**Product**
A built-in 3.5-inch flexible disk drive for personal computers. It reads and writes both sides of the disk.

**Who needs it and why**
Computer makers want one drive that fits the standard bay, takes disks written on any other machine, and can be used without instructions.

**Goals**
- Push the disk in until it drops home; press a button to get it back.
- Button force 15 N at most.
- An ejected disk stands at least 8 mm out of the front and does not fall out.
- A disk put in upside down or back to front is stopped before it reaches the heads.
- Works flat or on either side.

**Must fit**
- Disk: ISO 8860 case, 90 x 94 x 3.3 mm; hub 48.5 mm behind the leading edge; two locating holes 80 mm apart, 31 mm from the hub; shutter opens 12 mm.
- Recording: 80 tracks a side, 0.1875 mm apart, at 300 rpm.
- Bay: 101.6 mm wide; four M3 threads underneath, 94 x 70 mm.
- Host: 34-way ribbon plug to IEC 60603-13; 4-way power plug at 2.5 mm pitch, +5 V and +12 V.
- The shield cover is a separate project. Leave it two M2.5 threads at the rear.

**Limits**
- Height 36 mm, length 190 mm with the button out, mass 550 g.
- 5 to 50 °C inside the computer.
- Fans and fixed disks shake the bay, and bays are not flat. Neither may put the heads off track.

**Business**
- 300,000 a year.
- Factory cost $30 at most.

**Our shop**
We make small electromechanical office equipment. In house or at regular suppliers we have die casting, machining, moulding in plastics and rubber, presswork, grinding, heat treatment, plating, etching, wire forming and electronics assembly, and we buy from the usual component houses.

The designer's answer:

**What moves and what must not**

The track pitch of 0.1875 mm rules everything. The distance from spindle to heads has to hold to a small part of that, while a finger pushes the button with up to 15 N and the bay shakes. The drive may lie on its side, so springs and not weight must seat the disk.

The disk has to come down over two locating pins and the hub. I could hold it still and raise the spindle and heads instead, but then the track position would depend on a sliding fit. The ears that guide my disk housing have 0.1 mm of play each way; 0.2 mm in all is already more than a track. So the spindle motor and the carriage's shafts stay fixed to one chassis, and only the disk moves, in a sheet-steel housing that travels straight down.

**Chassis and bay**

A die-cast aluminium frame would be light enough, but its bores, seats and threads need machining, and the $30 does not allow that on every drive. I stamp the chassis from 1.2 mm steel in a progressive die, with drawn collars for the threads. At 2 mm, its roughly 17,000 mm² of sheet would weigh about 107 g more (17,000 x 0.8 x 0.00785). That would take the 500 g drive past 550 g.

Screwed straight to the bay, the chassis would take up the bay's twist. Two 1.5 mm side plates carry the M3 threads, and the chassis rests on them through four rubber bushes.

**Turning the disk**

The 90 mm case leaves at most 7.3 mm a side and lies only 15 mm above the mounting face, so a 30 mm belt motor can only stand behind the disk. There it takes the main board's place or adds its own 30 mm to a drive that is already 168.5 mm long with the button out: about 198 mm against 190. I buy a flat brushless motor with its own hub and index mark. It hangs under the floor and reaches down to 2.8 mm above the mounting face.

**Getting the disk down and back**

The housing drops 3.8 mm. Of this, 2.6 mm brings the disk to its seat, 0.5 mm is the case's slack in the channel, and 0.7 mm is left to press with. Four acetal rollers on the housing run in ramps of a 0.8 mm steel slide, which moves 6 mm. Two springs pull the slide forward. With a disk in they give about 4.6 N, which the ramps, at about 33 degrees, turn into some 7 N downward before friction, whichever way up the drive lies. A bought grease damper slows the slide so that the upper head lands softly.

With no disk in, a trigger's claw holds the slide back. The entering disk swings a lever that opens the shutter by 12 mm. At the end of its swing the lever strikes the trigger, which frees the slide 0.6 mm before the disk is home. Home is 7 mm behind the bezel's face, so the bezel has an opening for the fingertip.

A second lever brakes the ejected disk, and its shoe also sorts disks. The case's bevelled corner turns it aside; a square corner butts on its face, about 58 mm short of home.

The locating pins are 3.5 mm across for the case's 3.6 mm holes. Their cones stand at about 27 degrees to the axis, too steep for the disk to climb out before the upper head has lifted.

**One step, one track**

A voice coil needs position feedback, and the cost rules it out. A lead screw would fit: with a 20 mm motor behind the rear wall the drive is about 184 mm long. But its thread slides, and wear there becomes track error. I choose a steel band on a capstan, kept tight by a spring, and accept the fiddlier assembly.

A 1.8 degree stepper needs a capstan of 11.91 mm: π x (11.91 + 0.025) / 200 = 0.1875 mm a step. The band is 0.025 mm thick, so on the capstan it bends to 193,000 x 0.025 / 11.94, about 400 MPa. Full-hard 301 strip yields at about 965 MPa, but every seek repeats the bend, so the band's life is to be tested. I would photo-etch it, which leaves no burr to start a crack.

The carriage runs on two 2.47 mm hardened shafts 26 mm apart. Two reamed 2.5 mm bores on the far shaft guide it, and an open fork on the near one keeps it level. The bores span 25.4 mm, and the heads lie 23 mm to the side of the band that holds the carriage, so 0.03 mm of play moves them 23 x 0.03 / 25.4 = 0.027 mm each way, a seventh of a track.

Temperature settles the resin. From band screw to head is 28 mm. Over 45 K, ABS would grow about 0.10 mm, half a track; PPS with 40% glass grows about 0.03 mm. The head arm is of the same resin, moulded round a 0.12 mm steel leaf that serves as its hinge. A tongue on the housing lifts the arm 8.5 degrees, so a raised housing always means a raised head.

**Making it at 300,000 a year**

- Steel brackets, slide, housing and plates come from progressive dies and are zinc plated. Each piece keeps to one thickness, with reliefs beside its bends.
- Bezel, door and button are moulded in ABS; the shutter and brake levers and the rollers in acetal, which slides well.
- Pins are cold headed in soft steel, so that their tails can be staked.
- Shafts are hardened, then ground. The capstan is turned in brass, with bore and rim in one chucking.
- I buy motors, heads, damper, sensors, switches, connectors and screws.

**Order of assembly**

Standoffs, pins and trigger go into the bare chassis. Rollers, levers and door go on the housing, which runs into the slide's ramps. Both are lowered in together, and E-clips go on through holes in the housing's deck. The damper's bracket is riveted while the floor beneath is still free. The carriage is built complete with heads, arm and band, laid in, and the shafts are pushed through it. Motors, band clamp, track 00 sensor, boards and cables follow, then button, bezel and side plates. Last, with a gauge disk in, the housing's tongue is set 0.3 mm under the arm, because unset it scatters by about 0.4 mm. Then the heads are aligned.

**Check against the brief**

- Width: 101.6 mm as drawn, which fills the bay. Room for tolerances and for the chassis to move on its rubber has to be worked out and taken off walls, side plates and bezel.
- Height: met, 32 of 36 mm at the bezel. The raised arm reaches about 30.4 mm, above the 26 mm walls, so the cover must leave room for it.
- Length: met, 168.5 of 190 mm with the slide forward.
- Mass: not shown. I estimate about 500 of 550 g; the sum has to be redone with the main board's parts.
- Mounting threads, host connectors and cover threads: met as drawn, the M3 at 94 x 70 mm. The M3 threads are only three pitches long.
- Track pitch: met as drawn, with 0.002 mm of error over 79 steps. The motor's and the capstan's own errors, and reading other machines' disks, are to be tested.
- 300 rpm: the bought motor's rating; to be tested.
- Button force: to be tested. The springs alone give 6.9 N at the stop; with friction and the arm I estimate 11.7 N.
- Ejected disk: not met with every case; the rest is to be tested. I expect about 20 mm out, and 10 mm with a sticky case. A very slippery case, with friction under about 0.17, would leave the slot. The shutter lever needs a grease damper, so that it pushes the disk out instead of throwing it, and a stronger spring, so that a sticky case still comes 8 mm out; both have to be worked out, with the lever still leaving the trigger soon enough to catch the slide after a short press of the button, and loading will take a harder push. Neither is in the model below yet, and the drive can't be released without them.
- Disk: the case fits the 91 x 3.8 mm channel, pins and hub as drawn; loading is to be tested.
- Wrong-way disk: stopped as drawn, 27 mm before the heads' platform; a hard shove is to be tested.
- On its side: to be tested. With all play taken up, I estimate that the upper head clears an entering disk by only 0.25 mm at track 00. If it touches, the arm's lifting tab must move nearer the hinge.
- Temperature, shaking and a twisted bay: to be tested.
- Cost: not costed; the sum against $30 is still due. The stamped chassis, the open-loop stepper and the bought motors serve it.

Some weak spots stay open. The shutter lever gives exactly 12.0 mm, with nothing to spare for play at its pivot, and needs a longer reach. The capstan can be pressed on upside down; shortened from 5.4 to 4.8 mm, it would fit either way. The button's snap holds only about 1.5 N until the bezel traps it. The main board is drawn without its chips and sockets, which must be added.

design.py (build123d, millimetres) builds the pieces and their assembly, and ends with product, the parts list, where each made piece names the folder of its shop programs. Its other words: bodies: what moves as one, the first standing still; joins: how the copies of a body hold; joints: a tree, each at 0 in the pose drawn; after: joints that move first; holds_by: the pair that keeps a setting, or hand, or load; stops: copies that meet at the end of a range; loops: pins that close a linkage; couples: gears, screws, belts and cables; followers: pushed along until they touch; springs: their two ends; cables: drawn only; order: each copy with the way it comes from, and how far; show: about six seconds of the product at work; along: threaded on before the wire is fixed; flexes: a piece that bends as the hinge; part_of: the larger machine; in_place: wound, tied or threaded where it sits; yearly: how many are made in a year; spec: the ratings, loads, sizes and flows of such a product. Part 1 of 3:

FILE: design.py
from math import acos, asin, atan2, cos, degrees, dist, pi, radians, sin, tan

from build123d import *

# Datum: x = 0 at the chassis' rear face, y = 0 midway between its walls, z = 0 under the mounting tabs.
# The pieces that span the drive are drawn about this datum, the others about their own pivot, screw or seat.

X, Y, Z = Vector(1, 0, 0), Vector(0, 1, 0), Vector(0, 0, 1)
SIDES = (-1, 1)  # near, far
LOW = (Align.CENTER, Align.CENTER, Align.MIN)
CUT = Mode.SUBTRACT


def polar(centre, radius, angle):
    return centre[0] + radius * cos(radians(angle)), centre[1] + radius * sin(radians(angle))


# ---- Fasteners
CLEAR = {2: 2.2, 2.5: 2.7}  # clearance holes for M2 and M2.5
WASHERS = {2: (5, 0.3), 2.5: (6, 0.5)}  # ISO 7089: across, thick
EYE_D = 1.3  # for a spring's hook

# ---- The disk: ISO 8860 case, 90 x 94 x 3.3, 80 tracks at 135 to the inch
AXIS, SPINDLE_X = 1.5, -106.5  # spindle and heads lie on y = AXIS
SPINDLE = (SPINDLE_X, AXIS)
HOLES_X, HOLES_Y = SPINDLE_X + 31, 40  # the case is laid out from its two locating holes, beside the head window
DISK_EDGE, PROTECT_X = HOLES_X + 17.5, HOLES_X - 67.75  # its leading edge and its write-protect hole
DISK_SHUTTER, DISK_NOTCH = (25.75, 13.75), 2  # the shutter's driven edge from the axis, shut and open, and the notch in which its pin ends
DISK_STOP = DISK_EDGE + 0.3  # the pins locate the disk, so its stops stand a little beyond
DISK_SEAT = 15.2  # the housing lands on the case before the end of its drop, and so presses it on this seat
MEDIA = DISK_SEAT + 1.6
TRACK_00, TRACK_PITCH, STEP_ANGLE = (39.5, 38), 0.1875, 1.8  # track 00 on side 0, underneath, and on side 1
SEEK, OVERRUN, INNER_OVERRUN = 79 * TRACK_PITCH, 0.2, 0.6  # the outer stop is set by a screw, the inner one is fixed
HEAD_X, HEAD_GAP = SPINDLE_X + sum(TRACK_00) / 2 - SEEK, (TRACK_00[0] - TRACK_00[1]) / 2  # the sliders face each other, each with its gap in another rail
LOCATING_PINS = [(HOLES_X, AXIS + s * HOLES_Y) for s in SIDES]

# ---- Chassis
HALF, FRONT = 50.8, -154
T, R = 1.2, 0.8
FLOOR, WALL_TOP, WALL_END = 12.4, 26, -8
UNDER = FLOOR - T
COVER_TAB_Y, COVER_TAB_Z, COVER_SCREW = 39.5, 19, (44.5, 22.5)
CABLE_NOTCHES, NOTCH_Y, NOTCH_TOP = [(-41.5, -29.5), (-23, -16)], -46, 13.9
CLAMP_WINDOW, FINGER_X, FINGER_Z = (-26, -12), -24, 21  # a finger is lanced from the near wall for the cable tie
REAR_WALL_X, REAR_WALL_Y, REAR_WALL_TOP, SHOULDER_TOP = -2.8, (-13.5, 22.5), 20, 16.7
CORNER_TAB_X, ANCHOR_Y, EARTH_Y, EARTH_Z = -3.5, (-46.5, -40), (37.5, 45.5), 7.3
HEADER_NOTCH_X = -11.3
HEAD_WELL_X, PLATFORM_WELL, HUB_HOLE = (-72, -54), (-41, 6.2), 22  # openings under the lower head
STAKE_D, STAKE_HEAD = 2.2, (3.4, 0.6)
COLLAR_H = {2: 0.8, 2.5: 1}  # drawn collars, as high as the metal gives, lengthen the threads in sheet
TRIGGER_PIVOT = (-48.5, -32)

# ---- Holding plates: four M3 holes underneath, 94 x 70, as in a 3.5-inch bay
RAIL_T, RAIL_R = 1.5, 0.75
MOUNT_X, MOUNT_Y, MOUNT_TAB, MOUNT_RELIEF = (-114.5, -44.5), 47, (-10, 4), (-6.5, -3.2)
CUSHION_X, CUSHION_Y, LUG_W = (-128.5, -63), 43.5, 10.5
BUSH_D, BUSH_GROOVE, BUSH_LIP, SLEEVE_D = 7.5, 5.2, 1.55, 2.5 + T
BUSH_H = 2 * BUSH_LIP + RAIL_T
SLEEVE_H = BUSH_H - COLLAR_H[2.5]
RAIL_TOP, RAIL_STEP, RAIL_BOTTOM, LOBE_R = UNDER - BUSH_LIP, 7.8, 2.8, 4.3
CUSHIONS = [(x, s * CUSHION_Y) for s in SIDES for x in CUSHION_X]

# ---- Eject slide and disk housing
THIN, THIN_R = 0.8, 0.5
STROKE, OVERTRAVEL, LIFT = 6, 0.5, 3.8
RAMP_PLAY = 0.12  # lowered, the ramps' upper flanks press the rollers down
RAMP_TOPS = (-RAMP_PLAY, RAMP_PLAY)  # raised, the head arm tips the housing: front rollers against the upper flanks, rear ones on the lower
RAMPS = [degrees(atan2(LIFT + RAMP_PLAY + top, STROKE)) for top in RAMP_TOPS]
SLIDE_HALF, SLIDE_INNER, SLIDE_FRONT, CROSSBAR_X = 47.4, 32.5, -139, SPINDLE_X - 13
CAM_WALL_X, CAM_WALL_TOP = (-132.8, -54), 23.6
CAM_DIPS = {-1: ((-117.5, -87.5), 15), 1: ((-113, -97.5), 17.4)}  # room for the ears, and on the near side for the brake's shoe
TAIL_X, TAIL_Y = -33, 39.2
CLAW_X, CLAW_NOTCH, CLAW_DEPTH = -60, 4.5, 1.8
GUIDE_PINS, GUIDE_D = [(-131, AXIS - 36), (-131, AXIS + 36), (-103, AXIS + 38), (-74.5, AXIS - 20)], 4  # the last stands under the head window
CLIP_WAY, CLIP_HOLE = 5.5, 8  # each E-clip goes down through the housing's deck and is pushed on from the front
EJECT_SPRING_X, EJECT_SPRING_Y, EJECT_SPRING_Z = (-118, -86), [AXIS + s * 41 for s in SIDES], 7.3  # under the floor
BUTTON_TAB_X, BUTTON_Y, BUTTON_Z, BUTTON_TAB_W = -142.5, -37, 9.4, 10.6
NOSE_Y, NOSE_Z = (2, 3.6), (-0.8, 0.6)  # the button's nose, which snaps into a window of the tab
HOUSING_TOP, CHANNEL_HALF, CHANNEL_H, LIP_HALF, DECK_HALF = 22.4, 45.5, 3.8, 43, 44.3
HOUSING_HALF, HOUSING_UNDER = CHANNEL_HALF + THIN, HOUSING_TOP - THIN
HOUSING_BOTTOM = HOUSING_UNDER - CHANNEL_H - THIN
HOUSING_FRONT = -151
CHANNELS_X = [(HOUSING_FRONT + 2, -141), (-137, -119), (-103, -61)]
EAR_W = 4.2  # two ears run in slots of the chassis' walls
ROLLER_X, ROLLER_Z, ROLLER_D, ROLLER_W = (-128, -76.5), (HOUSING_TOP + HOUSING_BOTTOM) / 2, 3.8, 1.1
ROLLER_TAIL = 1.4
TONGUE_X, TONGUE_Y = -35.5, (16, 22.3)
DISK_STOPS_Y = ((-29, None), (38, 44.3))
BEAD_W, BEAD_H = 1.6, 0.6
BEADS = [((-124, 32), (-77.5, 32)), ((-72.5, 30), (-67.5, 26.8)), ((-124, -29), (-110, -29))]  # parted at the knee
DOOR_PEGS, DOOR_PEG_Z, DOOR_FLANGE = (-20, 20), 25.4, (26, 27.6)

# ---- Levers
LEVER_T, STUD_D, STUD_TAIL, STUD_SINK = 1.2, 3, 2, 2.9  # the studs are staked flush, into countersinks
SHUTTER_PIVOT, SHUTTER_PIN = (-59, -37.5), 2
SHUTTER_START, SHUTTER_REACH = (AXIS - edge - SHUTTER_PIN / 2 - SHUTTER_PIVOT[1] for edge in DISK_SHUTTER)  # the pin stays beside the shutter's edge
SHUTTER_ANGLE = 180 - degrees(asin(SHUTTER_START / SHUTTER_REACH))
SHUTTER_SWING = SHUTTER_ANGLE - degrees(acos((DISK_STOP - DISK_NOTCH + SHUTTER_PIN / 2 - SHUTTER_PIVOT[0]) / SHUTTER_REACH))  # until the disk meets its stops
SHUTTER_HOOK, STRIKER = (20.3, -3.1), ((14.5, -1.5), 12, 3.6, 66)  # the striker frees the claw 0.6 before the disk is home
WINDOW_Y, PIN_NOTCH_X = -22.2, (-82, -75.5)  # the lever's pin rests in a notch of the window's edge
BRAKE_PIVOT, BRAKE_HOOK, BRAKE_T, BRAKE_SWING = (-86.5, -40.3), (-1.5, 6), 2, 7
SHOE_X, SHOE_W, LEVER_DROP = (-30, -29, -24.5), 3.6, 3.4  # the brake's shoe: its square face, the end of its tip, and its heel
SPRING_Z, SPRING_LUG = 26, (-95, -32.5)
TRIGGER_T, TRIGGER_JOURNAL, TRIGGER_SWING = 1, 3, 18
HUB_D, HUB_H, HUB_BORE, HUB_TAIL, HUB_SINK = 5.3, 4.4, TRIGGER_JOURNAL + 0.1, 4.2, 5  # the trigger's bush is staked flush too
TRIGGER_FINGER, TRIGGER_EAR, TRIGGER_SPRING_Z = (-4.5, (7, 13), 15), (4, (-13.3, -9.2)), 16.4
TRIGGER_SPRING_Y = sum(ANCHOR_Y) / 2  # the spring runs behind the near wall

# ---- Damper
DAMPER, DAMPER_D, DAMPER_Z, DAMPER_PEG, CRANK, CRANK_PIN = (-40.5, 42.5), 11, (15, 19.2), 4, 3.9, 1.8
CRANK_X, CRANK_Y = (STROKE - OVERTRAVEL) / 2, (1.4, CRANK + 0.2)  # the slide's slot for the crank, which swings evenly about its middle
CRANK_ANGLE = degrees(acos(CRANK_X / CRANK))
PEG_D, PEG_FLATS = 2.4, 1.8  # the damper's peg is keyed by its flats and staked hot; it is drawn as sold, without the head
BRACKET_T, BRACKET_R, BRACKET_W = 1, 0.5, 6
BRACKET_X, RIVET_X = (-52, -29, -18.5), -23

# ---- Carriage and its shafts
SHAFT_D, SHAFT_Y, SHAFT_Z, SHAFT_X = 2.47, (-8.5, 17.5), 15.2, (-57.2, -1.2)
SHAFT_MID, BORE = sum(SHAFT_Y) / 2, 2.5  # the carriage runs on the far shaft, which is oiled, in two reamed bores
FORK_GAP, JAW_W, JAW_STEP = 2.6, 2.5, 3.5  # an open fork on the near shaft only keeps it level; its jaws are staggered for the mould
GROOVE_D, GROOVE_W, GROOVE_AT = 1.7, 0.8, REAR_WALL_X - 0.3 - SHAFT_X[0]  # for the rear holder's forks
SHAFT_TAB_X, SHAFT_TAB_HALF = -56.8, 2.9
CLIP_T, CLIP_R = 0.15, 0.9
CATCH_D, CATCH_H, CATCH_Z = 2.8, 0.7, 16.5  # a half-sheared peg, over which the rear holder snaps
HOLDER_X, HOLDER_W, HOLDER_OFFSET = -51.3, 5, 6
HOLDER_SCREWS = [(HOLDER_X, y - HOLDER_OFFSET) for y in SHAFT_Y]
STOPPER = (-3.7, 16.6)
STOPPER_X, STOPPER_L = REAR_WALL_X + 0.1, 3  # a set screw, sunk in the rear wall
BUMPER_X = STOPPER_X - STOPPER_L - SEEK - OVERRUN
CARRIAGE_Z, DECK_TOP, FRAME_TOP, LUG_L = 12.8, 14.4, 17.6, 3.5
PLATFORM_X, PLATFORM_HALF, PLATFORM_Z = (-89, -72, -57), (5.7, 4.5), (11.6, 14.1)
FRONT_LUG_X, CARRIAGE_REAR, SEAT_X, SEAT_Y = HOLDER_X + HOLDER_W / 2 + INNER_OVERRUN, -22.8, (-31.3, -24.8), (-5.8, 11)
FLAG_X, FLAG_Y, FLAG_Z = (-43.7, -40.7), -18, (17.2, 18.6)
DRAFT = 0.5
HEAD_BASE, HEAD_CABLE, LEAD_X, LEAD_Z = (6, 7), 1.5, DISK_EDGE + 5, 12.8  # the lower head's leads stay sunk under the disk
GIMBAL_RIM, GIMBAL_ROOM, PIVOT_D = 0.8, 1, 0.8  # each gimbal is bonded by its rim over a hollow, and rocks on a pivot

# ---- Head arm
HINGE, ARM_TILT, ARM_T = (-32.5, AXIS, 21.45), 8.5, 2
LEAF_T, LEAF_R, LEAF_IN_ARM, LEAF_HALF, LEAF_WINDOW = 0.12, 24, 6, (2, 6.7), (-4.2, 2.3)  # two long legs, set apart against the lifting tab's twist
SEAT_TOP, SEAT_ROOF = HINGE[2] - LEAF_T / 2, 18.2
HEAD_U, HEAD_H = HEAD_X - HINGE[0], MEDIA - PLATFORM_Z[1]
HEAD_PAD = MEDIA + HEAD_H - HINGE[2]
ARM_HALF, ARM_STEPS, ARM_TIP = (5, 7.3, 8.5), (-3, -16.5, -37.5), -53.6
LIFT_TAB_U, LIFT_TAB_V, LIFT_RIB = (-20, -16), 18.3, 1.2
SHIELD, SHIELD_T, SHIELD_U = 13, 0.2, -45.8
CLAMP_SCREWS, INSERT = [(-27.8, AXIS + s * 4.5) for s in SIDES], (3, 3)  # slackened from above, to align side 1 in the finished drive
CLAMP_Z, CLAMP_REAR, CLAMP_Y, CLAMP_LIP_TOP, PEG_Z = SEAT_TOP + LEAF_T, -23.2, (-9.8, 13), 24.2, 24.8
COIL_WIRE, COIL_R, COIL_PITCH, COIL_TURNS, COIL_Y = 0.5, 1.5, 0.6, 5, 3
COIL_LEGS, COIL_SLOPES = (7.5, 10), (17, 16.3)  # the rear leg bears on the clamp's lip, the front leg on the arm
COIL_SWEEP = 360 * COIL_TURNS + sum(COIL_SLOPES)
TIE_R, TIE_T, TIE_W = 2.2, 0.5, 2.4
TIES = [(-27, -8.6, 23.2), (FINGER_X - T - 0.6, -42, FINGER_Z)]

# ---- Stepper, capstan and band
STEPPER, STEPPER_SCREWS, STEPPER_D, PILOT_D, MOTOR_SHAFT = (-33, 30.5), [(-44.5, 32), (-10, 30)], 35, 12.4, 4
MOTOR_PLATE, STEPPER_CAN, STEPPER_THREAD = 1.3, 7.5, 3.2
BAND_T, BAND_Z, BAND_W, BAND_LEG, BAND_CORNER = 0.025, 15.3, 4.2, 1.9, 1.5  # the foil bends to 400 MPa on the capstan
BAND_WEB, BAND_EYE, BAND_HOLE, BAND_PILOT = 22, (-2.2, 2, 4.5), 1.8, 1.35
CAPSTAN_D = round(TRACK_PITCH * 360 / STEP_ANGLE / pi - BAND_T, 2)  # one step is one track
CAPSTAN_BORE, CAPSTAN_Z, CLAMP_ANGLE = MOTOR_SHAFT - 0.03, (12.9, 18.3), 30  # a press fit, H7 on the motor's h6 shaft; a driver reaches the clamp from the rear
BAND_R = CAPSTAN_D / 2
RAIL_FACE, BAND_SCREW_X, BAND_END = STEPPER[1] - BAND_R - BAND_T, -54.5, 20.3
FIXING_T, END_PLATE_T, END_PLATE_Y, END_PLATE_Z = 0.4, 0.5, (11, 22.8), (12.7, 20.5)
BAND_SPRING_X, BAND_SPRING_Y, BAND_SPRING_Z = CARRIAGE_REAR + BAND_T + END_PLATE_T / 2, 0, 16.4
SPINDLE_SCREWS = [polar(SPINDLE, 40, a) for a in (45, 225)]

# ---- Track 00 sensor and boards
SENSOR_SCREW, SENSOR_WALL_Y, SENSOR_X, SENSOR_BOARD_T = (-22, -28.3), -22, (-35.5, -24.5, -20.3), 0.8
BEAM_X, BEAM_Z, SENSOR_BOARD_SCREW_X, SENSOR_HALF = FLAG_X[1] + SEEK, sum(FLAG_Z) / 2, -32.3, 4.2
SENSOR_WIRES = [(SENSOR_X[2] - 1.6, BEAM_Z + dz) for dz in (-2.4, 0, 2.4)]
BOARD_T, STANDOFF_D, MAIN_STANDOFF, INDEX_STANDOFF = 1.6, 4.2, 3, 6
MAIN_Z, INDEX_Z = FLOOR - MAIN_STANDOFF, FLOOR - INDEX_STANDOFF  # the faces that lie on the standoffs
MAIN_SCREWS = [(-60, -21), (-59.5, 33.5), (-17, -35), (-9.5, -0.8)]
INDEX_SCREWS = [(-149, 24.8), (-136.5, 34)]
MAIN_OUTLINE = [(-5, -49, 1.5), (-5, 16, 1), (-13.5, 16, 1), (-22, 9.5, 3), (-45, 9.5, 3), (-54, 17, 3), (-54, 38, 1), (-65.5, 38, 1), (-65.5, -37.5, 1),
                (-56.5, -37.5, 1), (-56.5, -48, 0.8), (-42, -48, 0.8), (-42, -46, 0.8), (-15, -46, 1), (-15, -49, 1)]
INDEX_OUTLINE = [(-153, 21, 1), (-136.5, 21, 1), (-131.5, 29, 1), (-131.5, 38, 1), (-135, 38, 1), (-135, 46.5, 1), (-153, 46.5, 1)]
HEADER, HEADER_PITCH, POWER, POWER_PITCH = (-9, -26.6), 2.54, (-9, 9.3), 2.5
SOCKETS = {"heads": (-35.5, -41.5), "track 00": (-21.5, -42), "index": (-60.5, 23), "stepper": (-50, 7), "spindle": (-61, -9.5)}  # under the main board
INDEX_SOCKET = (-138.5, 41.5)
HEADER_TAILS = [(s * HEADER_PITCH / 2, (8 - k) * HEADER_PITCH) for k in range(17) for s in SIDES]  # pins 1 to 34, as IEC 60603-13 counts them
POWER_TAILS = [(0, (k - 1.5) * POWER_PITCH) for k in range(4)]
SWITCHES, SWITCH_W, SWITCH_TOP, SWITCH_TRAVEL = [(PROTECT_X, AXIS + HOLES_Y), (PROTECT_X, AXIS + 34.5)], 3.6, 12, 1.6  # protect hole, disk in
LAMP, LAMP_Z = (-150.8, 30.7), INDEX_Z + 2.2
INDEX_ANGLE = 139
INDEX_SENSOR = polar(SPINDLE, 38.6, INDEX_ANGLE)

# ---- Front
BEZEL_H, BEZEL_D, BEZEL_WALL, BEZEL_LUG_T, BEZEL_HOLE = 32, 5, 1.8, 2.3, 2.8
BEZEL_SCREWS = [(-149, s * 15.5) for s in SIDES]
DISK_SLOT_Z = (15.9, 23)  # at the face; inside, its sill lies just under the raised housing's lips
BUTTON_W, BUTTON_H, BUTTON_L = 14, 5, 18.5
FINGER_W, FINGER_OPENING = 32, (10.8, 29.8)  # an opening through which a finger pushes the disk home
DOOR_T, DOOR_HALF, DOOR_BOTTOM, DOOR_LEAD = 1.6, 47.8, 16.2, 0.6

# ---- Labels
LABEL_T = 0.1
NAMEPLATE, NAMEPLATE_AT = (18, 11), (-17.5, 19.2)
SERIAL, SERIAL_AT = (5, 11), (-13, 42.5)


# ---- Sketching and sheet-metal features
def at_x(x):
    return Plane.YZ.offset(x)  # sketched in y and z, extrudes toward +x


def at_y(y):
    return Plane.XZ.offset(-y)  # sketched in x and z, extrudes toward -y


def at_z(z):
    return Plane.XY.offset(z)


def outline(*corners, mode=Mode.ADD):
    """A polygon; a third number rounds that corner."""
    with BuildSketch(mode=Mode.PRIVATE) as shape:
        Polygon(*[c[:2] for c in corners], align=None)
        for x, y, radius in (c for c in corners if len(c) == 3):
            fillet(shape.vertices().sort_by_distance((x, y, 0))[0], radius)
    add(shape.sketch, mode=mode)


def patch(us, vs, radius=0, mode=Mode.ADD):
    """A rectangle between two pairs of coordinates."""
    with Locations((sum(us) / 2, sum(vs) / 2)):
        size = abs(us[1] - us[0]), abs(vs[1] - vs[0])
        RectangleRounded(*size, radius, mode=mode) if radius else Rectangle(*size, mode=mode)


def tab(us, root, tip, radius):
    """A tab between two coordinates, from its root to a tip with rounded corners."""
    outline((us[0], root), (us[1], root), (us[1], tip, radius), (us[0], tip, radius))


def slot(a, b, width, mode=CUT):
    with Locations(((a[0] + b[0]) / 2, (a[1] + b[1]) / 2)):
        SlotCenterToCenter(dist(a, b), width, rotation=degrees(atan2(b[1] - a[1], b[0] - a[0])), mode=mode)


def circles(centres, d, mode=CUT):
    with Locations(*centres):
        Circle(d / 2, mode=mode)


def about(middle, half):
    return middle - half, middle + half


def bend(corner, leg, other, t, r):
    """Turns the square corner between two legs of sheet into a bend. Of the corner's x, y and z, one is a pair: from, to."""
    start, end = (Vector(*[c[k] if isinstance(c, tuple) else c for c in corner]) for k in (0, 1))
    plane = Plane(start, x_dir=leg, z_dir=leg.cross(other))
    with BuildSketch(plane, mode=Mode.PRIVATE) as square:
        Rectangle(t + r, t + r, align=Align.MIN)
    with BuildSketch(plane, mode=Mode.PRIVATE) as arc:
        circles([(t + r, t + r)], 2 * (t + r), Mode.ADD)
        circles([(t + r, t + r)], 2 * r)
        Rectangle(t + r, t + r, align=Align.MIN, mode=Mode.INTERSECT)
    extrude(square.sketch, (end - start).length, dir=end - start, mode=CUT)
    extrude(arc.sketch, (end - start).length, dir=end - start)


def collars(face, centres, d, t, way=1):
    """Drawn and tapped collars on a face of sheet."""
    with BuildSketch(face, mode=Mode.PRIVATE) as rings:
        circles(centres, d + t, Mode.ADD)
        circles(centres, d)
    extrude(rings.sketch, way * COLLAR_H[d])


def turned(*profile):
    """A round piece from its profile of (diameter, z)."""
    with BuildPart() as piece:
        with BuildSketch(Plane.XZ):
            Polygon(*[(d / 2, z) for d, z in profile], align=None)
        revolve(axis=Axis.Z)
    return piece.part


def staked(hole, sheet, head):
    """The profile of a tail that is staked under a sheet whose top is z = 0."""
    return (0, -sheet - head[1]), (head[0], -sheet - head[1]), (head[0], -sheet), (hole, -sheet), (hole, 0)


def shank(d, z0, z1):
    return (d, z0), (d, z1)


def grooved(d, z0, groove, z1):
    return *shank(d, z0, groove[1]), *shank(*groove), *shank(d, groove[2], z1)


# ---- Staked pins: profiles of (diameter, z), from the sheet's face
PLAY, MOULDED_PLAY, REST = 0.15, 0.2, DISK_SEAT - FLOOR
CLIP_GROOVE = (3.2, THIN + PLAY, THIN + PLAY + 0.65)  # for a DIN 6799 E-clip: diameter, from, to
STUD_GROOVE = (2.4, SPRING_Z - HOUSING_TOP - 0.4, SPRING_Z - HOUSING_TOP + 0.4)  # for a spring's hook
GUIDE_PIN = (*staked(STAKE_D, T, STAKE_HEAD), *grooved(GUIDE_D, 0, CLIP_GROOVE, REST), (0, REST))
LOCATING_PIN = (*staked(STAKE_D, T, STAKE_HEAD), *shank(5, 0, REST), *shank(3.5, REST, REST + 0.6), (2, REST + 2.1), (0, REST + 2.1))

TRIGGER_POST = (*staked(STAKE_D, T, STAKE_HEAD), *shank(TRIGGER_JOURNAL, 0, HUB_H + PLAY), *shank(4.5, HUB_H + PLAY, 5.2), *shank(2.5, 5.2, 9.7), (1.9, 10), (0, 10))

ROLLER_PIN = (*staked(ROLLER_TAIL, THIN, (2.2, 0.2)), *shank(2, 0, ROLLER_W + MOULDED_PLAY), *shank(3.2, ROLLER_W + MOULDED_PLAY, 1.6), (0, 1.6))
LEVER_STUD = ((0, -THIN), (STUD_SINK, -THIN), *shank(STUD_TAIL, (STUD_SINK - STUD_TAIL) / 2 - THIN, 0), *shank(STUD_D, 0, LEVER_T + MOULDED_PLAY),
              *shank(5.6, LEVER_T + MOULDED_PLAY, 1.9), *grooved(STUD_D, 1.9, STUD_GROOVE, 4.6), (0, 4.6))


# ---- Chassis and what holds it
def make_chassis():
    well_y = SHAFT_Y[0] - SHAFT_TAB_HALF - 1.4, SHAFT_Y[1] + SHAFT_TAB_HALF + 1.4
    rear_y = REAR_WALL_Y
    with BuildPart() as chassis:
        with BuildSketch(at_z(UNDER)):
            outline((FRONT, -HALF), (WALL_END, -HALF), (WALL_END, ANCHOR_Y[0], 0.8), (CORNER_TAB_X, ANCHOR_Y[0]), (CORNER_TAB_X, ANCHOR_Y[1]),
                    (HEADER_NOTCH_X, ANCHOR_Y[1], 1.5), (HEADER_NOTCH_X, rear_y[0], 4), (REAR_WALL_X, rear_y[0]), (REAR_WALL_X, rear_y[1]),
                    (-5.6, rear_y[1], 0.6), (-5.6, 34, 2.5), (-7.5, 35.5, 0.8), (-7.5, EARTH_Y[0], 0.8), (CORNER_TAB_X, EARTH_Y[0]), (CORNER_TAB_X, EARTH_Y[1]),
                    (WALL_END, EARTH_Y[1], 0.8), (WALL_END, HALF), (FRONT, HALF))
            for xs in CABLE_NOTCHES:
                patch(xs, (-HALF - 2, NOTCH_Y), 0.8, CUT)
            circles([SPINDLE], HUB_HOLE)
            patch((SPINDLE_X, PLATFORM_WELL[0]), about(AXIS, PLATFORM_WELL[1]), 1, CUT)
            patch(HEAD_WELL_X, well_y, 0.6, CUT)
            for y in SHAFT_Y:
                patch((SHAFT_TAB_X, HEAD_WELL_X[1] + 1), about(y, SHAFT_TAB_HALF))
            for y in EJECT_SPRING_Y:
                patch((EJECT_SPRING_X[0] - 2.8, EJECT_SPRING_X[0] + 7.5), about(y, 3.7), 0.6, CUT)
                patch((EJECT_SPRING_X[0] - 4, EJECT_SPRING_X[0]), about(y, 2.4))
                patch((EJECT_SPRING_X[1] - STROKE - 1, EJECT_SPRING_X[1] + 3), about(y, 2.5), 0.6, CUT)
            patch((FRONT - 2, BUTTON_TAB_X + 2.8), about(BUTTON_Y, BUTTON_W / 2 + 0.5), 0.6, CUT)
            patch(about(DAMPER[0], CRANK + 0.9), (DAMPER[1] + 0.5, DAMPER[1] + CRANK + 1.15), 1, CUT)
            patch(about(SWITCHES[0][0], 2.4), (SWITCHES[1][1] - 2.4, SWITCHES[0][1] + 2.4), 0.6, CUT)
            circles([STEPPER], PILOT_D + 0.1)
            for x, y in STEPPER_SCREWS:  # the motor turns in these slots for alignment
                slot((x, y - 0.6), (x, y + 0.6), 2.8)
            circles([*GUIDE_PINS, *LOCATING_PINS, TRIGGER_PIVOT], STAKE_D)
            circles(MAIN_SCREWS + INDEX_SCREWS, STANDOFF_D)
            circles([*CUSHIONS, *SPINDLE_SCREWS, *BEZEL_SCREWS, SENSOR_SCREW], 2.5)  # M2.5
            circles(HOLDER_SCREWS, 2)  # M2
            circles([(RIVET_X, DAMPER[1])], 2.1)
        extrude(amount=T)
        collars(at_z(FLOOR), SPINDLE_SCREWS + BEZEL_SCREWS, 2.5, T)
        collars(at_z(UNDER), [*CUSHIONS, SENSOR_SCREW], 2.5, T, -1)
        collars(at_z(UNDER), HOLDER_SCREWS, 2, T, -1)

        for s in SIDES:
            with BuildSketch(at_y(s * HALF)):
                outline((FRONT, UNDER), (WALL_END, UNDER), (WALL_END, COVER_TAB_Z, 0.6), (0, COVER_TAB_Z), (0, WALL_TOP), (FRONT, WALL_TOP, 1))
                patch(about(SPINDLE_X, EAR_W / 2 + 0.1), (HOUSING_UNDER - LIFT - 0.8, WALL_TOP + 2), 0.6, CUT)
                if s < 0:
                    for xs in CABLE_NOTCHES:
                        patch(xs, (UNDER - 2, NOTCH_TOP), 0.6, CUT)
                    patch((FINGER_X - 2.6, CLAMP_WINDOW[1]), about(FINGER_Z, 2.2), 0.6, CUT)
                    patch((FINGER_X - 4, FINGER_X), about(FINGER_Z, 1))
            extrude(amount=s * T)
            with BuildSketch(at_x(0)):  # the shield cover screws to these tabs
                outline((s * HALF, COVER_TAB_Z), (s * COVER_TAB_Y, COVER_TAB_Z, 1), (s * COVER_TAB_Y, WALL_TOP, 1), (s * HALF, WALL_TOP))
                circles([(s * COVER_SCREW[0], COVER_SCREW[1])], 2.5)
            extrude(amount=-T)
            collars(at_x(-T), [(s * COVER_SCREW[0], COVER_SCREW[1])], 2.5, T, -1)
            bend((0, s * HALF, (COVER_TAB_Z, WALL_TOP)), -X, -s * Y, T, 2 * R)
            ends = [FRONT, *(x for xs in CABLE_NOTCHES for x in xs if s < 0), WALL_END]
            for xs in zip(ends[::2], ends[1::2]):
                bend((xs, s * HALF, UNDER), -s * Y, Z, T, R)
        with BuildSketch(at_x(FINGER_X)):
            outline((-HALF, FINGER_Z - 1), (-HALF + 11, FINGER_Z - 1, 0.6), (-HALF + 11, FINGER_Z + 1, 0.6), (-HALF, FINGER_Z + 1))
        extrude(amount=-T)
        bend((FINGER_X, -HALF, about(FINGER_Z, 1)), -X, Y, T, R)

        with BuildSketch(at_x(REAR_WALL_X)):  # rear wall: both shafts and the stopper
            tab(rear_y, UNDER, SHOULDER_TOP, 0.8)
            tab(about(SHAFT_MID, 11), UNDER, REAR_WALL_TOP, 0.6)
            circles([(y, SHAFT_Z) for y in SHAFT_Y], 2 * SHAFT_TAB_HALF, Mode.ADD)
            circles([(y, SHAFT_Z) for y in SHAFT_Y], BORE)
            circles([STOPPER], 2.5)  # M2.5
        extrude(amount=-T)
        bend((REAR_WALL_X, rear_y, UNDER), -X, Z, T, R)
        collars(at_x(REAR_WALL_X - T), [STOPPER], 2.5, T, -1)
        for x, mode in ((REAR_WALL_X, Mode.ADD), (REAR_WALL_X - T, CUT)):
            with BuildSketch(at_x(x)):
                circles([(SHAFT_MID, CATCH_Z)], CATCH_D, Mode.ADD)
            extrude(amount=CATCH_H, mode=mode)
        for y in SHAFT_Y:  # notched tabs under the shafts' front ends
            with BuildSketch(at_x(SHAFT_TAB_X)):
                tab(about(y, SHAFT_TAB_HALF), UNDER, SHAFT_Z + 1, 0.6)
                slot((y, SHAFT_Z), (y, SHAFT_Z + 3), SHAFT_D)
            extrude(amount=T)
            bend((SHAFT_TAB_X, about(y, SHAFT_TAB_HALF), UNDER), X, Z, T, R)
        with BuildSketch(at_x(CORNER_TAB_X)):  # the trigger spring's anchor, and the earth tab
            tab(ANCHOR_Y, UNDER, COVER_TAB_Z - 0.2, 0.8)
            circles([(TRIGGER_SPRING_Y, TRIGGER_SPRING_Z)], EYE_D)
            tab(EARTH_Y, FLOOR, EARTH_Z - 3.3, 0.8)
            circles([(sum(EARTH_Y) / 2, EARTH_Z)], 2.5)
        extrude(amount=-T)
        collars(at_x(CORNER_TAB_X - T), [(sum(EARTH_Y) / 2, EARTH_Z)], 2.5, T, -1)
        bend((CORNER_TAB_X, ANCHOR_Y, UNDER), -X, Z, T, R)
        bend((CORNER_TAB_X, EARTH_Y, FLOOR), -X, -Z, T, R)
        for y in EJECT_SPRING_Y:
            with BuildSketch(at_x(EJECT_SPRING_X[0])):
                tab(about(y, 2.4), FLOOR, EJECT_SPRING_Z - 2.4, 1)
                circles([(y, EJECT_SPRING_Z)], EYE_D)
            extrude(amount=-T)
            bend((EJECT_SPRING_X[0], about(y, 2.4), FLOOR), -X, -Z, T, R)
    return chassis.part


def holding_plate(s, drilled):
    lugs = [about(x, LUG_W / 2) for x in CUSHION_X]
    tabs = [(x + MOUNT_TAB[0], x + MOUNT_TAB[1]) for x in MOUNT_X]
    edge, zone = s * HALF, RAIL_T + RAIL_R
    relief = RAIL_TOP - zone - 0.5
    with BuildPart() as plate:
        with BuildSketch(at_y(edge)):
            outline((lugs[0][0], RAIL_BOTTOM, 1), (tabs[0][0], RAIL_BOTTOM), (tabs[0][0], 0), (tabs[0][1], 0), (tabs[0][1], RAIL_BOTTOM),
                    (tabs[1][0], RAIL_BOTTOM), (tabs[1][0], 0), (tabs[1][1], 0), (tabs[1][1], RAIL_STEP, 1),
                    (lugs[1][1] + 2, RAIL_STEP, 0.4), (lugs[1][1] + 2, relief), (lugs[1][1], relief), (lugs[1][1], RAIL_TOP), (lugs[0][0], RAIL_TOP))
            for x in (lugs[0][1] + 1, lugs[1][0] - 1):
                patch(about(x, 1), (relief, RAIL_TOP + 2), 0.8, CUT)
            with BuildSketch(mode=Mode.PRIVATE) as lobe:
                circles([(CUSHION_X[1], LOBE_R)], 2 * LOBE_R, Mode.ADD)
                patch(about(CUSHION_X[1], LOBE_R), (0, LOBE_R), mode=Mode.INTERSECT)
            add(lobe.sketch)
        extrude(amount=s * RAIL_T)
        for x, xs in zip(CUSHION_X, lugs):  # the bushes slide into these keyholes
            with BuildSketch(at_z(RAIL_TOP)):
                tab(xs, edge, s * (CUSHION_Y - 4), 1.5)
                circles([(x, s * CUSHION_Y)], BUSH_GROOVE)
                patch(about(x, 2.2), (s * CUSHION_Y, 0), mode=CUT)
            extrude(amount=-RAIL_T)
            bend((xs, edge, RAIL_TOP), -s * Y, -Z, RAIL_T, RAIL_R)
        for x, xs in zip(MOUNT_X, tabs):
            with BuildSketch():
                tab(xs, edge, s * (MOUNT_Y - 4), 1.5)
            extrude(amount=RAIL_T)
            bend((xs, edge, 0), -s * Y, Z, RAIL_T, RAIL_R)
            if drilled:
                with Locations((x, s * MOUNT_Y)):
                    Cylinder(1.5, RAIL_T, align=LOW, mode=CUT)  # M3, for the host's screws
            with BuildSketch(at_x(x + MOUNT_RELIEF[0])):  # a window through the bend
                patch((edge, s * (HALF - RAIL_BOTTOM)), (0, RAIL_BOTTOM))
            extrude(amount=MOUNT_RELIEF[1] - MOUNT_RELIEF[0], mode=CUT)
    return plate.part


def make_near_holding_plate(drilled=True):
    return holding_plate(-1, drilled)


def make_far_holding_plate(drilled=True):
    return holding_plate(1, drilled)


def make_cushion_bush():
    return turned((SLEEVE_D, 0), (BUSH_D, 0), (BUSH_D, BUSH_LIP), (BUSH_GROOVE, BUSH_LIP), (BUSH_GROOVE, BUSH_H - BUSH_LIP),
                  (BUSH_D, BUSH_H - BUSH_LIP), (BUSH_D, BUSH_H), (SLEEVE_D, BUSH_H))


def make_cushion_sleeve():
    return turned((CLEAR[2.5], 0), (SLEEVE_D, 0), (SLEEVE_D, SLEEVE_H), (CLEAR[2.5], SLEEVE_H))


def label(size):
    with BuildPart() as film:
        with BuildSketch():
            RectangleRounded(*size, 0.5)
        extrude(amount=LABEL_T)
    return film.part


def make_nameplate():
    return label(NAMEPLATE)


def make_serial_label():
    return label(SERIAL)


# ---- Eject slide, trigger and damper
def make_eject_slide():
    near, far = AXIS - SLIDE_HALF, AXIS + SLIDE_HALF
    inner, button = about(AXIS, SLIDE_INNER), about(BUTTON_Y, BUTTON_TAB_W / 2)
    relief, top = SLIDE_HALF - THIN - THIN_R - 0.6, FLOOR + THIN
    ear, corner = (GUIDE_PINS[3][0] - 5, GUIDE_PINS[3][1] + 5), GUIDE_PINS[1][0] - 4  # an ear for the last guide pin; the far corner clears the switches
    with BuildPart() as slide:
        with BuildSketch(at_z(FLOOR)):
            outline((CAM_WALL_X[0], near), (CAM_WALL_X[1], near), (CAM_WALL_X[1], inner[0], 1), (CLAW_X, inner[0]), (CLAW_X, inner[0] - CLAW_DEPTH),
                    (CLAW_X - CLAW_NOTCH, inner[0] - CLAW_DEPTH, 0.4), (CLAW_X - CLAW_NOTCH, ear[1], 2), (*ear, 2), (ear[0], inner[0], 2),
                    (CROSSBAR_X + 5, inner[0], 2), (CROSSBAR_X, inner[0] + 8, 2), (CROSSBAR_X, inner[1] - 8, 2),
                    (CROSSBAR_X + 5, inner[1], 2), (DISK_STOP, inner[1], 1), (DISK_STOP, TAIL_Y, 3), (TAIL_X, TAIL_Y, 1), (TAIL_X, far, 1),
                    (CAM_WALL_X[1] + 1.5, far, 0.5), (CAM_WALL_X[1] + 1.5, AXIS + relief, 0.5), (CAM_WALL_X[1], AXIS + relief, 0.5), (CAM_WALL_X[1], far),
                    (CAM_WALL_X[0], far), (CAM_WALL_X[0], AXIS + relief, 0.5), (corner, AXIS + relief, 1), (corner, inner[1], 1), (SLIDE_FRONT, inner[1], 1),
                    (SLIDE_FRONT, button[1], 0.5), (BUTTON_TAB_X - THIN / 2, button[1]), (BUTTON_TAB_X - THIN / 2, button[0]), (SLIDE_FRONT, button[0], 0.5),
                    (SLIDE_FRONT, AXIS - relief, 0.5), (CAM_WALL_X[0], AXIS - relief, 0.5))
            for x, y in GUIDE_PINS:  # the slots' ends stop the slide
                slot((x - OVERTRAVEL + PLAY, y), (x + STROKE - PLAY, y), GUIDE_D + 2 * PLAY)
            for (x, y), width in (*((p, 5.6) for p in LOCATING_PINS), (SPINDLE_SCREWS[1], 4.3)):
                slot((x - OVERTRAVEL, y), (x + STROKE, y), width)
            slot(*[(DAMPER[0] + CRANK_X, DAMPER[1] + y) for y in CRANK_Y], CRANK_PIN + 0.2)
            for y in EJECT_SPRING_Y:
                patch((EJECT_SPRING_X[1] - 7.5, EJECT_SPRING_X[1] + 1.9), about(y, 2.8), 0.4, CUT)
                patch((EJECT_SPRING_X[1], EJECT_SPRING_X[1] + 3), about(y, 1.9))
        extrude(amount=THIN)
        for s in SIDES:
            with BuildSketch(at_y(AXIS + s * SLIDE_HALF)):
                tab(CAM_WALL_X, FLOOR, CAM_WALL_TOP, 0.6)
                patch(CAM_DIPS[s][0], (CAM_DIPS[s][1], CAM_WALL_TOP + 2), 1, CUT)
                for x, rise, ramp in zip(ROLLER_X, RAMP_TOPS, RAMPS):  # the ramps run out at the top, to let the rollers in
                    slot((x + STROKE, ROLLER_Z - LIFT - RAMP_PLAY), polar((x, ROLLER_Z + rise), 6, 180 - ramp), ROLLER_D + 0.2)
                    patch((x - 11.5, x - 1.2), (ROLLER_Z + 2.6, CAM_WALL_TOP + 2), mode=CUT)
            extrude(amount=s * THIN)
            bend((CAM_WALL_X, AXIS + s * SLIDE_HALF, FLOOR), -s * Y, Z, THIN, THIN_R)
        for y in EJECT_SPRING_Y:
            with BuildSketch(at_x(EJECT_SPRING_X[1])):
                tab(about(y, 1.9), top, EJECT_SPRING_Z - 1.9, 0.8)
                circles([(y, EJECT_SPRING_Z)], EYE_D)
            extrude(amount=THIN)
            bend((EJECT_SPRING_X[1], about(y, 1.9), top), X, -Z, THIN, THIN_R)
        with BuildSketch(at_x(BUTTON_TAB_X - THIN / 2)):
            tab(button, top, BUTTON_Z - BUTTON_H / 2, 0.8)
            patch((BUTTON_Y + NOSE_Y[0] - 0.3, BUTTON_Y + NOSE_Y[1] + 0.3), (BUTTON_Z + NOSE_Z[0] - 0.2, BUTTON_Z + NOSE_Z[1] + 0.2), 0.3, CUT)
        extrude(amount=THIN)
        bend((BUTTON_TAB_X - THIN / 2, button, top), X, -Z, THIN, THIN_R)
    return slide.part


def make_guide_pin():  # its top is a rest for the disk
    return turned(*GUIDE_PIN)


def make_locating_pin():  # for the case's 3.6 holes; its cone is too steep for the disk to climb while the head lifts
    return turned(*LOCATING_PIN)


def make_trigger_post():
    return turned(*TRIGGER_POST)


def make_trigger_bush():  # its length keeps the lever from cocking when its tall finger is struck
    return turned((HUB_BORE, 0), (HUB_SINK, 0), *shank(HUB_TAIL, (HUB_SINK - HUB_TAIL) / 2, TRIGGER_T), *shank(HUB_D, TRIGGER_T, HUB_H), (HUB_BORE, HUB_H))

def make_trigger_lever():
    claw, edge = CLAW_X - TRIGGER_PIVOT[0], AXIS - SLIDE_INNER - TRIGGER_PIVOT[1]
    (finger_x, finger_y, height), (ear_x, ear_y) = TRIGGER_FINGER, TRIGGER_EAR
    with BuildPart() as lever:
        with BuildSketch():
            outline((claw, edge - CLAW_DEPTH), (claw, edge + 0.8, 0.5), (-4.2, edge + 0.8, 0.5), (-4.2, -2.5, 2), (-1, -6, 2), (-1, ear_y[0], 1), (ear_x, ear_y[0]), (ear_x, ear_y[1]),
                    (1.9, ear_y[1], 0.5), (1.9, ear_y[1] + 1.4, 0.5), (4.2, -5, 1), (4.2, 3, 3), (0.5, finger_y[1], 1), (finger_x, finger_y[1]), (finger_x, finger_y[0]),
                    (-2.4, finger_y[0], 0.5), (-2.4, finger_y[0] - 1.4, 0.5), (claw - 3, finger_y[0] - 1.4, 2), (claw - 3, edge - CLAW_DEPTH, 1))
            circles([(0, 0)], HUB_TAIL)
        extrude(amount=TRIGGER_T)
        with BuildSketch():
            Circle(HUB_SINK / 2)
        extrude(amount=(HUB_SINK - HUB_TAIL) / 2, taper=45, mode=CUT)
        with BuildSketch(at_x(finger_x)):  # the shutter lever strikes this finger
            outline((finger_y[0], 0), (finger_y[1] - 1.2, 0), (finger_y[1] - 1.2, 4.5, 0.5), (finger_y[1], 5, 0.5), (finger_y[1], height - 3, 0.5), (finger_y[1] - 1, height - 2.5, 0.5),
                    (finger_y[1] - 1, height, 1.5), (finger_y[0] + 1, height, 1.5), (finger_y[0] + 1, height - 2.5, 0.5), (finger_y[0], height - 3, 0.5))
            patch(finger_y, (0, 2.5))
            circles([(sum(finger_y) / 2, height - 2.2)], 1.2)
        extrude(amount=TRIGGER_T)
        bend((finger_x, finger_y, 0), X, Z, TRIGGER_T, THIN_R)
        with BuildSketch(at_x(ear_x)):
            tab(ear_y, 0, TRIGGER_SPRING_Z - FLOOR + 2, 1)
            circles([(sum(ear_y) / 2, TRIGGER_SPRING_Z - FLOOR)], EYE_D)
        extrude(amount=-TRIGGER_T)
        bend((ear_x, ear_y, 0), -X, Z, TRIGGER_T, THIN_R)
    return lever.part


def make_damper_bracket():
    tip, knee, heel = (x - RIVET_X for x in BRACKET_X)
    peg, width, top = (DAMPER[0] + DAMPER_PEG - RIVET_X, 0), about(0, BRACKET_W / 2), DAMPER_Z[1] - FLOOR
    with BuildPart() as bracket:
        with BuildSketch():
            outline((knee, width[0]), (heel, width[0], 0.8), (heel, width[1], 0.8), (knee, width[1]))
            circles([(0, 0)], 2.1)
        extrude(amount=BRACKET_T)
        with BuildSketch(at_x(knee)):
            patch(width, (0, top + BRACKET_T))
        extrude(amount=BRACKET_T)
        with BuildSketch(at_z(top)):
            outline((knee, width[0]), (knee, width[1]), (tip, width[1], 0.8), (tip, width[0], 0.8))
            circles([peg], 7, Mode.ADD)
            slot((peg[0] - (PEG_D - PEG_FLATS) / 2, 0), (peg[0] + (PEG_D - PEG_FLATS) / 2, 0), PEG_FLATS)
        extrude(amount=BRACKET_T)
        bend((knee, width, 0), X, Z, BRACKET_T, BRACKET_R)
        bend((knee + BRACKET_T, width, top + BRACKET_T), -X, -Z, BRACKET_T, BRACKET_R)
    return bracket.part


def make_damper():
    height = DAMPER_Z[1] - DAMPER_Z[0]
    with BuildPart() as damper:
        Cylinder(DAMPER_D / 2, height, align=LOW)
        Cylinder(1.55, height - 1, align=LOW, mode=CUT)
        with BuildSketch(at_z(height)), Locations((DAMPER_PEG, 0)):
            SlotOverall(PEG_D, PEG_FLATS)
        extrude(amount=BRACKET_T + 0.8)
    return damper.part


def make_damper_crank():
    with BuildPart() as crank:
        Cylinder(1.5, DAMPER_Z[1] - DAMPER_Z[0] - 1.1, align=LOW)
        with BuildSketch(at_z(-0.1)):
            slot((0, 0), (CRANK - 0.8, 0), 4, Mode.ADD)
        extrude(amount=-1.3)
        with BuildSketch(at_z(FLOOR - 0.3 - DAMPER_Z[0])):
            circles([(CRANK, 0)], CRANK_PIN, Mode.ADD)
        extrude(amount=DAMPER_Z[0] - FLOOR)
        with BuildSketch():
            Circle(1.5)
        extrude(amount=-0.2)
    return crank.part


# ---- Disk housing and its levers
def make_disk_housing():
    near, far = AXIS - DECK_HALF, AXIS + DECK_HALF
    stops = (DISK_STOPS_Y[0][0], WINDOW_Y), (DISK_STOPS_Y[1][0], AXIS + DECK_HALF - 1)
    stop_x, flange = DISK_STOP + THIN, about(AXIS, DOOR_FLANGE[0])
    with BuildPart() as housing:
        with BuildSketch(at_z(HOUSING_UNDER)):
            outline((CHANNELS_X[0][0], near), (-53.5, near, 1), (-53.5, -33.5, 1), (-59.2, -33.5, 0.5), (-59.2, stops[0][0], 0.5), (stop_x, stops[0][0]), (stop_x, WINDOW_Y),
                    (-90, WINDOW_Y, 1.5), (-90, 12, 1.5), (-80, 12, 1), (-80, 27.5, 4), (-59, 18.4, 0.5), (-58, TONGUE_Y[0], 0.5), (TONGUE_X, TONGUE_Y[0], 1), (TONGUE_X, TONGUE_Y[1], 1),
                    (-49, TONGUE_Y[1], 1), (-60, 33.5, 0.5), (-60, stops[1][0], 0.5), (stop_x, stops[1][0]), (stop_x, stops[1][1]), (-59.5, stops[1][1], 0.4), (-59.5, far),
                    (CHANNELS_X[0][0], far), (CHANNELS_X[0][0], flange[1], 0.4), (HOUSING_FRONT, flange[1]), (HOUSING_FRONT, flange[0]), (CHANNELS_X[0][0], flange[0], 0.4))
            for xs in CHANNELS_X:
                for s in SIDES:
                    patch(xs, (AXIS + s * LIP_HALF, AXIS + s * HOUSING_HALF))
            patch(about(SPINDLE_X, EAR_W / 2), (-HALF, HALF), 0.5)
            patch((SPRING_LUG[0] - 7, SPRING_LUG[0] + 1.1), about(SPRING_LUG[1], 2.8), 0.4, CUT)
            patch((SPRING_LUG[0] - THIN, SPRING_LUG[0] + 2), about(SPRING_LUG[1], 1.9))
            patch(PIN_NOTCH_X, (SHUTTER_PIVOT[1] + SHUTTER_START - SHUTTER_PIN / 2, WINDOW_Y + 1), 0.5, CUT)
            patch((BRAKE_PIVOT[0] + SHOE_X[0] - 0.6, BRAKE_PIVOT[0] + SHOE_X[2] + 0.3), (near - 1, BRAKE_PIVOT[1]), 0.5, CUT)  # the shoe's rest
            for x, y in GUIDE_PINS[:3]:
                slot((x - CLIP_WAY, y), (x, y), CLIP_HOLE)
            circles([SHUTTER_PIVOT, BRAKE_PIVOT], STUD_TAIL)
            circles([SPINDLE], 8)
        extrude(amount=THIN)
        with BuildSketch(at_z(HOUSING_UNDER)):
            circles([SHUTTER_PIVOT, BRAKE_PIVOT], STUD_SINK, Mode.ADD)
        extrude(amount=(STUD_SINK - STUD_TAIL) / 2, taper=45, mode=CUT)
        for s in SIDES:  # the channels that carry the disk
            y = AXIS + s * HOUSING_HALF
            with BuildSketch(at_y(y)):
                for xs in CHANNELS_X:
                    patch(xs, (HOUSING_BOTTOM, HOUSING_TOP))
                circles([(x, ROLLER_Z) for x in ROLLER_X], ROLLER_TAIL)
            extrude(amount=s * THIN)
            with BuildSketch(at_z(HOUSING_BOTTOM)):
                for xs in CHANNELS_X:
                    tab(xs, y, AXIS + s * LIP_HALF, 1.5)
            extrude(amount=THIN)
            for xs in CHANNELS_X:
                bend((xs, y, HOUSING_TOP), -s * Y, -Z, THIN, THIN_R)
                bend((xs, y, HOUSING_BOTTOM), -s * Y, Z, THIN, THIN_R)
        for ys in stops:
            with BuildSketch(at_x(DISK_STOP)):
                tab(ys, HOUSING_TOP, HOUSING_UNDER - CHANNEL_H + 0.3, 0.5)
            extrude(amount=THIN)
            bend((stop_x, ys, HOUSING_TOP), -X, -Z, THIN, THIN_R)
        with BuildSketch(at_x(HOUSING_FRONT)):
            tab(flange, HOUSING_UNDER, DOOR_FLANGE[1], 1)
            circles([(AXIS + y, DOOR_PEG_Z) for y in DOOR_PEGS], 1.9)
        extrude(amount=THIN)
        bend((HOUSING_FRONT, flange, HOUSING_UNDER), X, Z, THIN, THIN_R)
        with BuildSketch(at_x(SPRING_LUG[0])):
            tab(about(SPRING_LUG[1], 1.9), HOUSING_UNDER, SPRING_Z + 1.8, 1)
            circles([(SPRING_LUG[1], SPRING_Z)], EYE_D)
        extrude(amount=-THIN)
        bend((SPRING_LUG[0] - THIN, about(SPRING_LUG[1], 1.9), HOUSING_UNDER), X, Z, THIN, THIN_R)
        for z, mode in ((HOUSING_TOP, Mode.ADD), (HOUSING_UNDER, CUT)):
            with BuildSketch(at_z(z)):
                for a, b in BEADS:
                    slot(a, b, BEAD_W + 2 * BEAD_H, Mode.ADD)
            extrude(amount=BEAD_H, taper=45, mode=mode)
    return housing.part


def make_roller():
    return turned((2.2, 0), (ROLLER_D, 0), (ROLLER_D, ROLLER_W), (2.2, ROLLER_W))


def make_roller_pin():
    return turned(*ROLLER_PIN)


def make_lever_stud():
    return turned(*LEVER_STUD)


def spring_hook(at, nose):
    """A post with a nose that overhangs the lever's edge."""
    top = SPRING_Z - HOUSING_TOP + 0.4
    with BuildSketch(at_z(LEVER_T), mode=Mode.PRIVATE) as post:
        patch(about(at[0], 0.9), about(at[1], 0.9))
    extrude(post.sketch, top - LEVER_T)
    with BuildSketch(at_z(top), mode=Mode.PRIVATE) as cap:
        patch(about(at[0] + nose[0] / 2, 0.9 + abs(nose[0]) / 2), about(at[1] + nose[1] / 2, 0.9 + abs(nose[1]) / 2))
    extrude(cap.sketch, 0.9)


def make_shutter_lever():
    centre, length, width, angle = STRIKER
    edge = SHUTTER_HOOK[1] - 0.9
    with BuildPart() as lever:
        with BuildSketch():
            outline((0, edge), (SHUTTER_HOOK[0] + 1.5, edge, 1), (SHUTTER_REACH + 1, -1.1), (SHUTTER_REACH, 1.5), (-4.2, 5.9, 1.2), (-3.9, -0.9))
            circles([(0, 0)], 8, Mode.ADD)
            circles([(SHUTTER_REACH, 0)], 3, Mode.ADD)
            circles([(0, 0)], STUD_D + 0.2)
        extrude(amount=LEVER_T)
        with BuildSketch(), Locations(centre):
            RectangleRounded(length, width, 0.4, rotation=angle)
        extrude(amount=LEVER_T + 0.8)
        with BuildSketch():  # this pin slides the disk's shutter open
            circles([(SHUTTER_REACH, 0)], SHUTTER_PIN, Mode.ADD)
        extrude(amount=-LEVER_DROP, taper=1)
        spring_hook(SHUTTER_HOOK, (0, -0.8))
    return lever.part


def make_brake_lever():
    """Its shoe rubs on the disk's edge. Only the case's bevelled corner turns it aside: a square corner butts on it, in line with the pivot."""
    (face, tip, heel), (hook_x, hook_y) = SHOE_X, BRAKE_HOOK
    with BuildPart() as lever:
        with BuildSketch():
            outline((0, -2.9), (2.5, 1), (hook_x + 1.6, hook_y + 1.2, 0.6), (hook_x - 0.9, hook_y + 1.2), (hook_x - 0.9, 3.5), (-4.5, 1.5, 1),
                    (face, 1, 0.5), (face, -SHOE_W), (heel, -SHOE_W))
            circles([(0, 0)], 6, Mode.ADD)
            circles([(0, 0)], STUD_D + 0.2)
        extrude(amount=BRAKE_T)
        with BuildSketch(at_z(LEVER_T)):  # seat of the stud's flange
            Circle(3.2)
        extrude(amount=BRAKE_T, mode=CUT)
        with BuildSketch():
            outline((face, -SHOE_W), (heel, -SHOE_W), (heel, 1 - SHOE_W), (tip, 0), (face, 0, 0.2))
        extrude(amount=-LEVER_DROP, taper=DRAFT)
        spring_hook(BRAKE_HOOK, (-0.8, 0))
    return lever.part
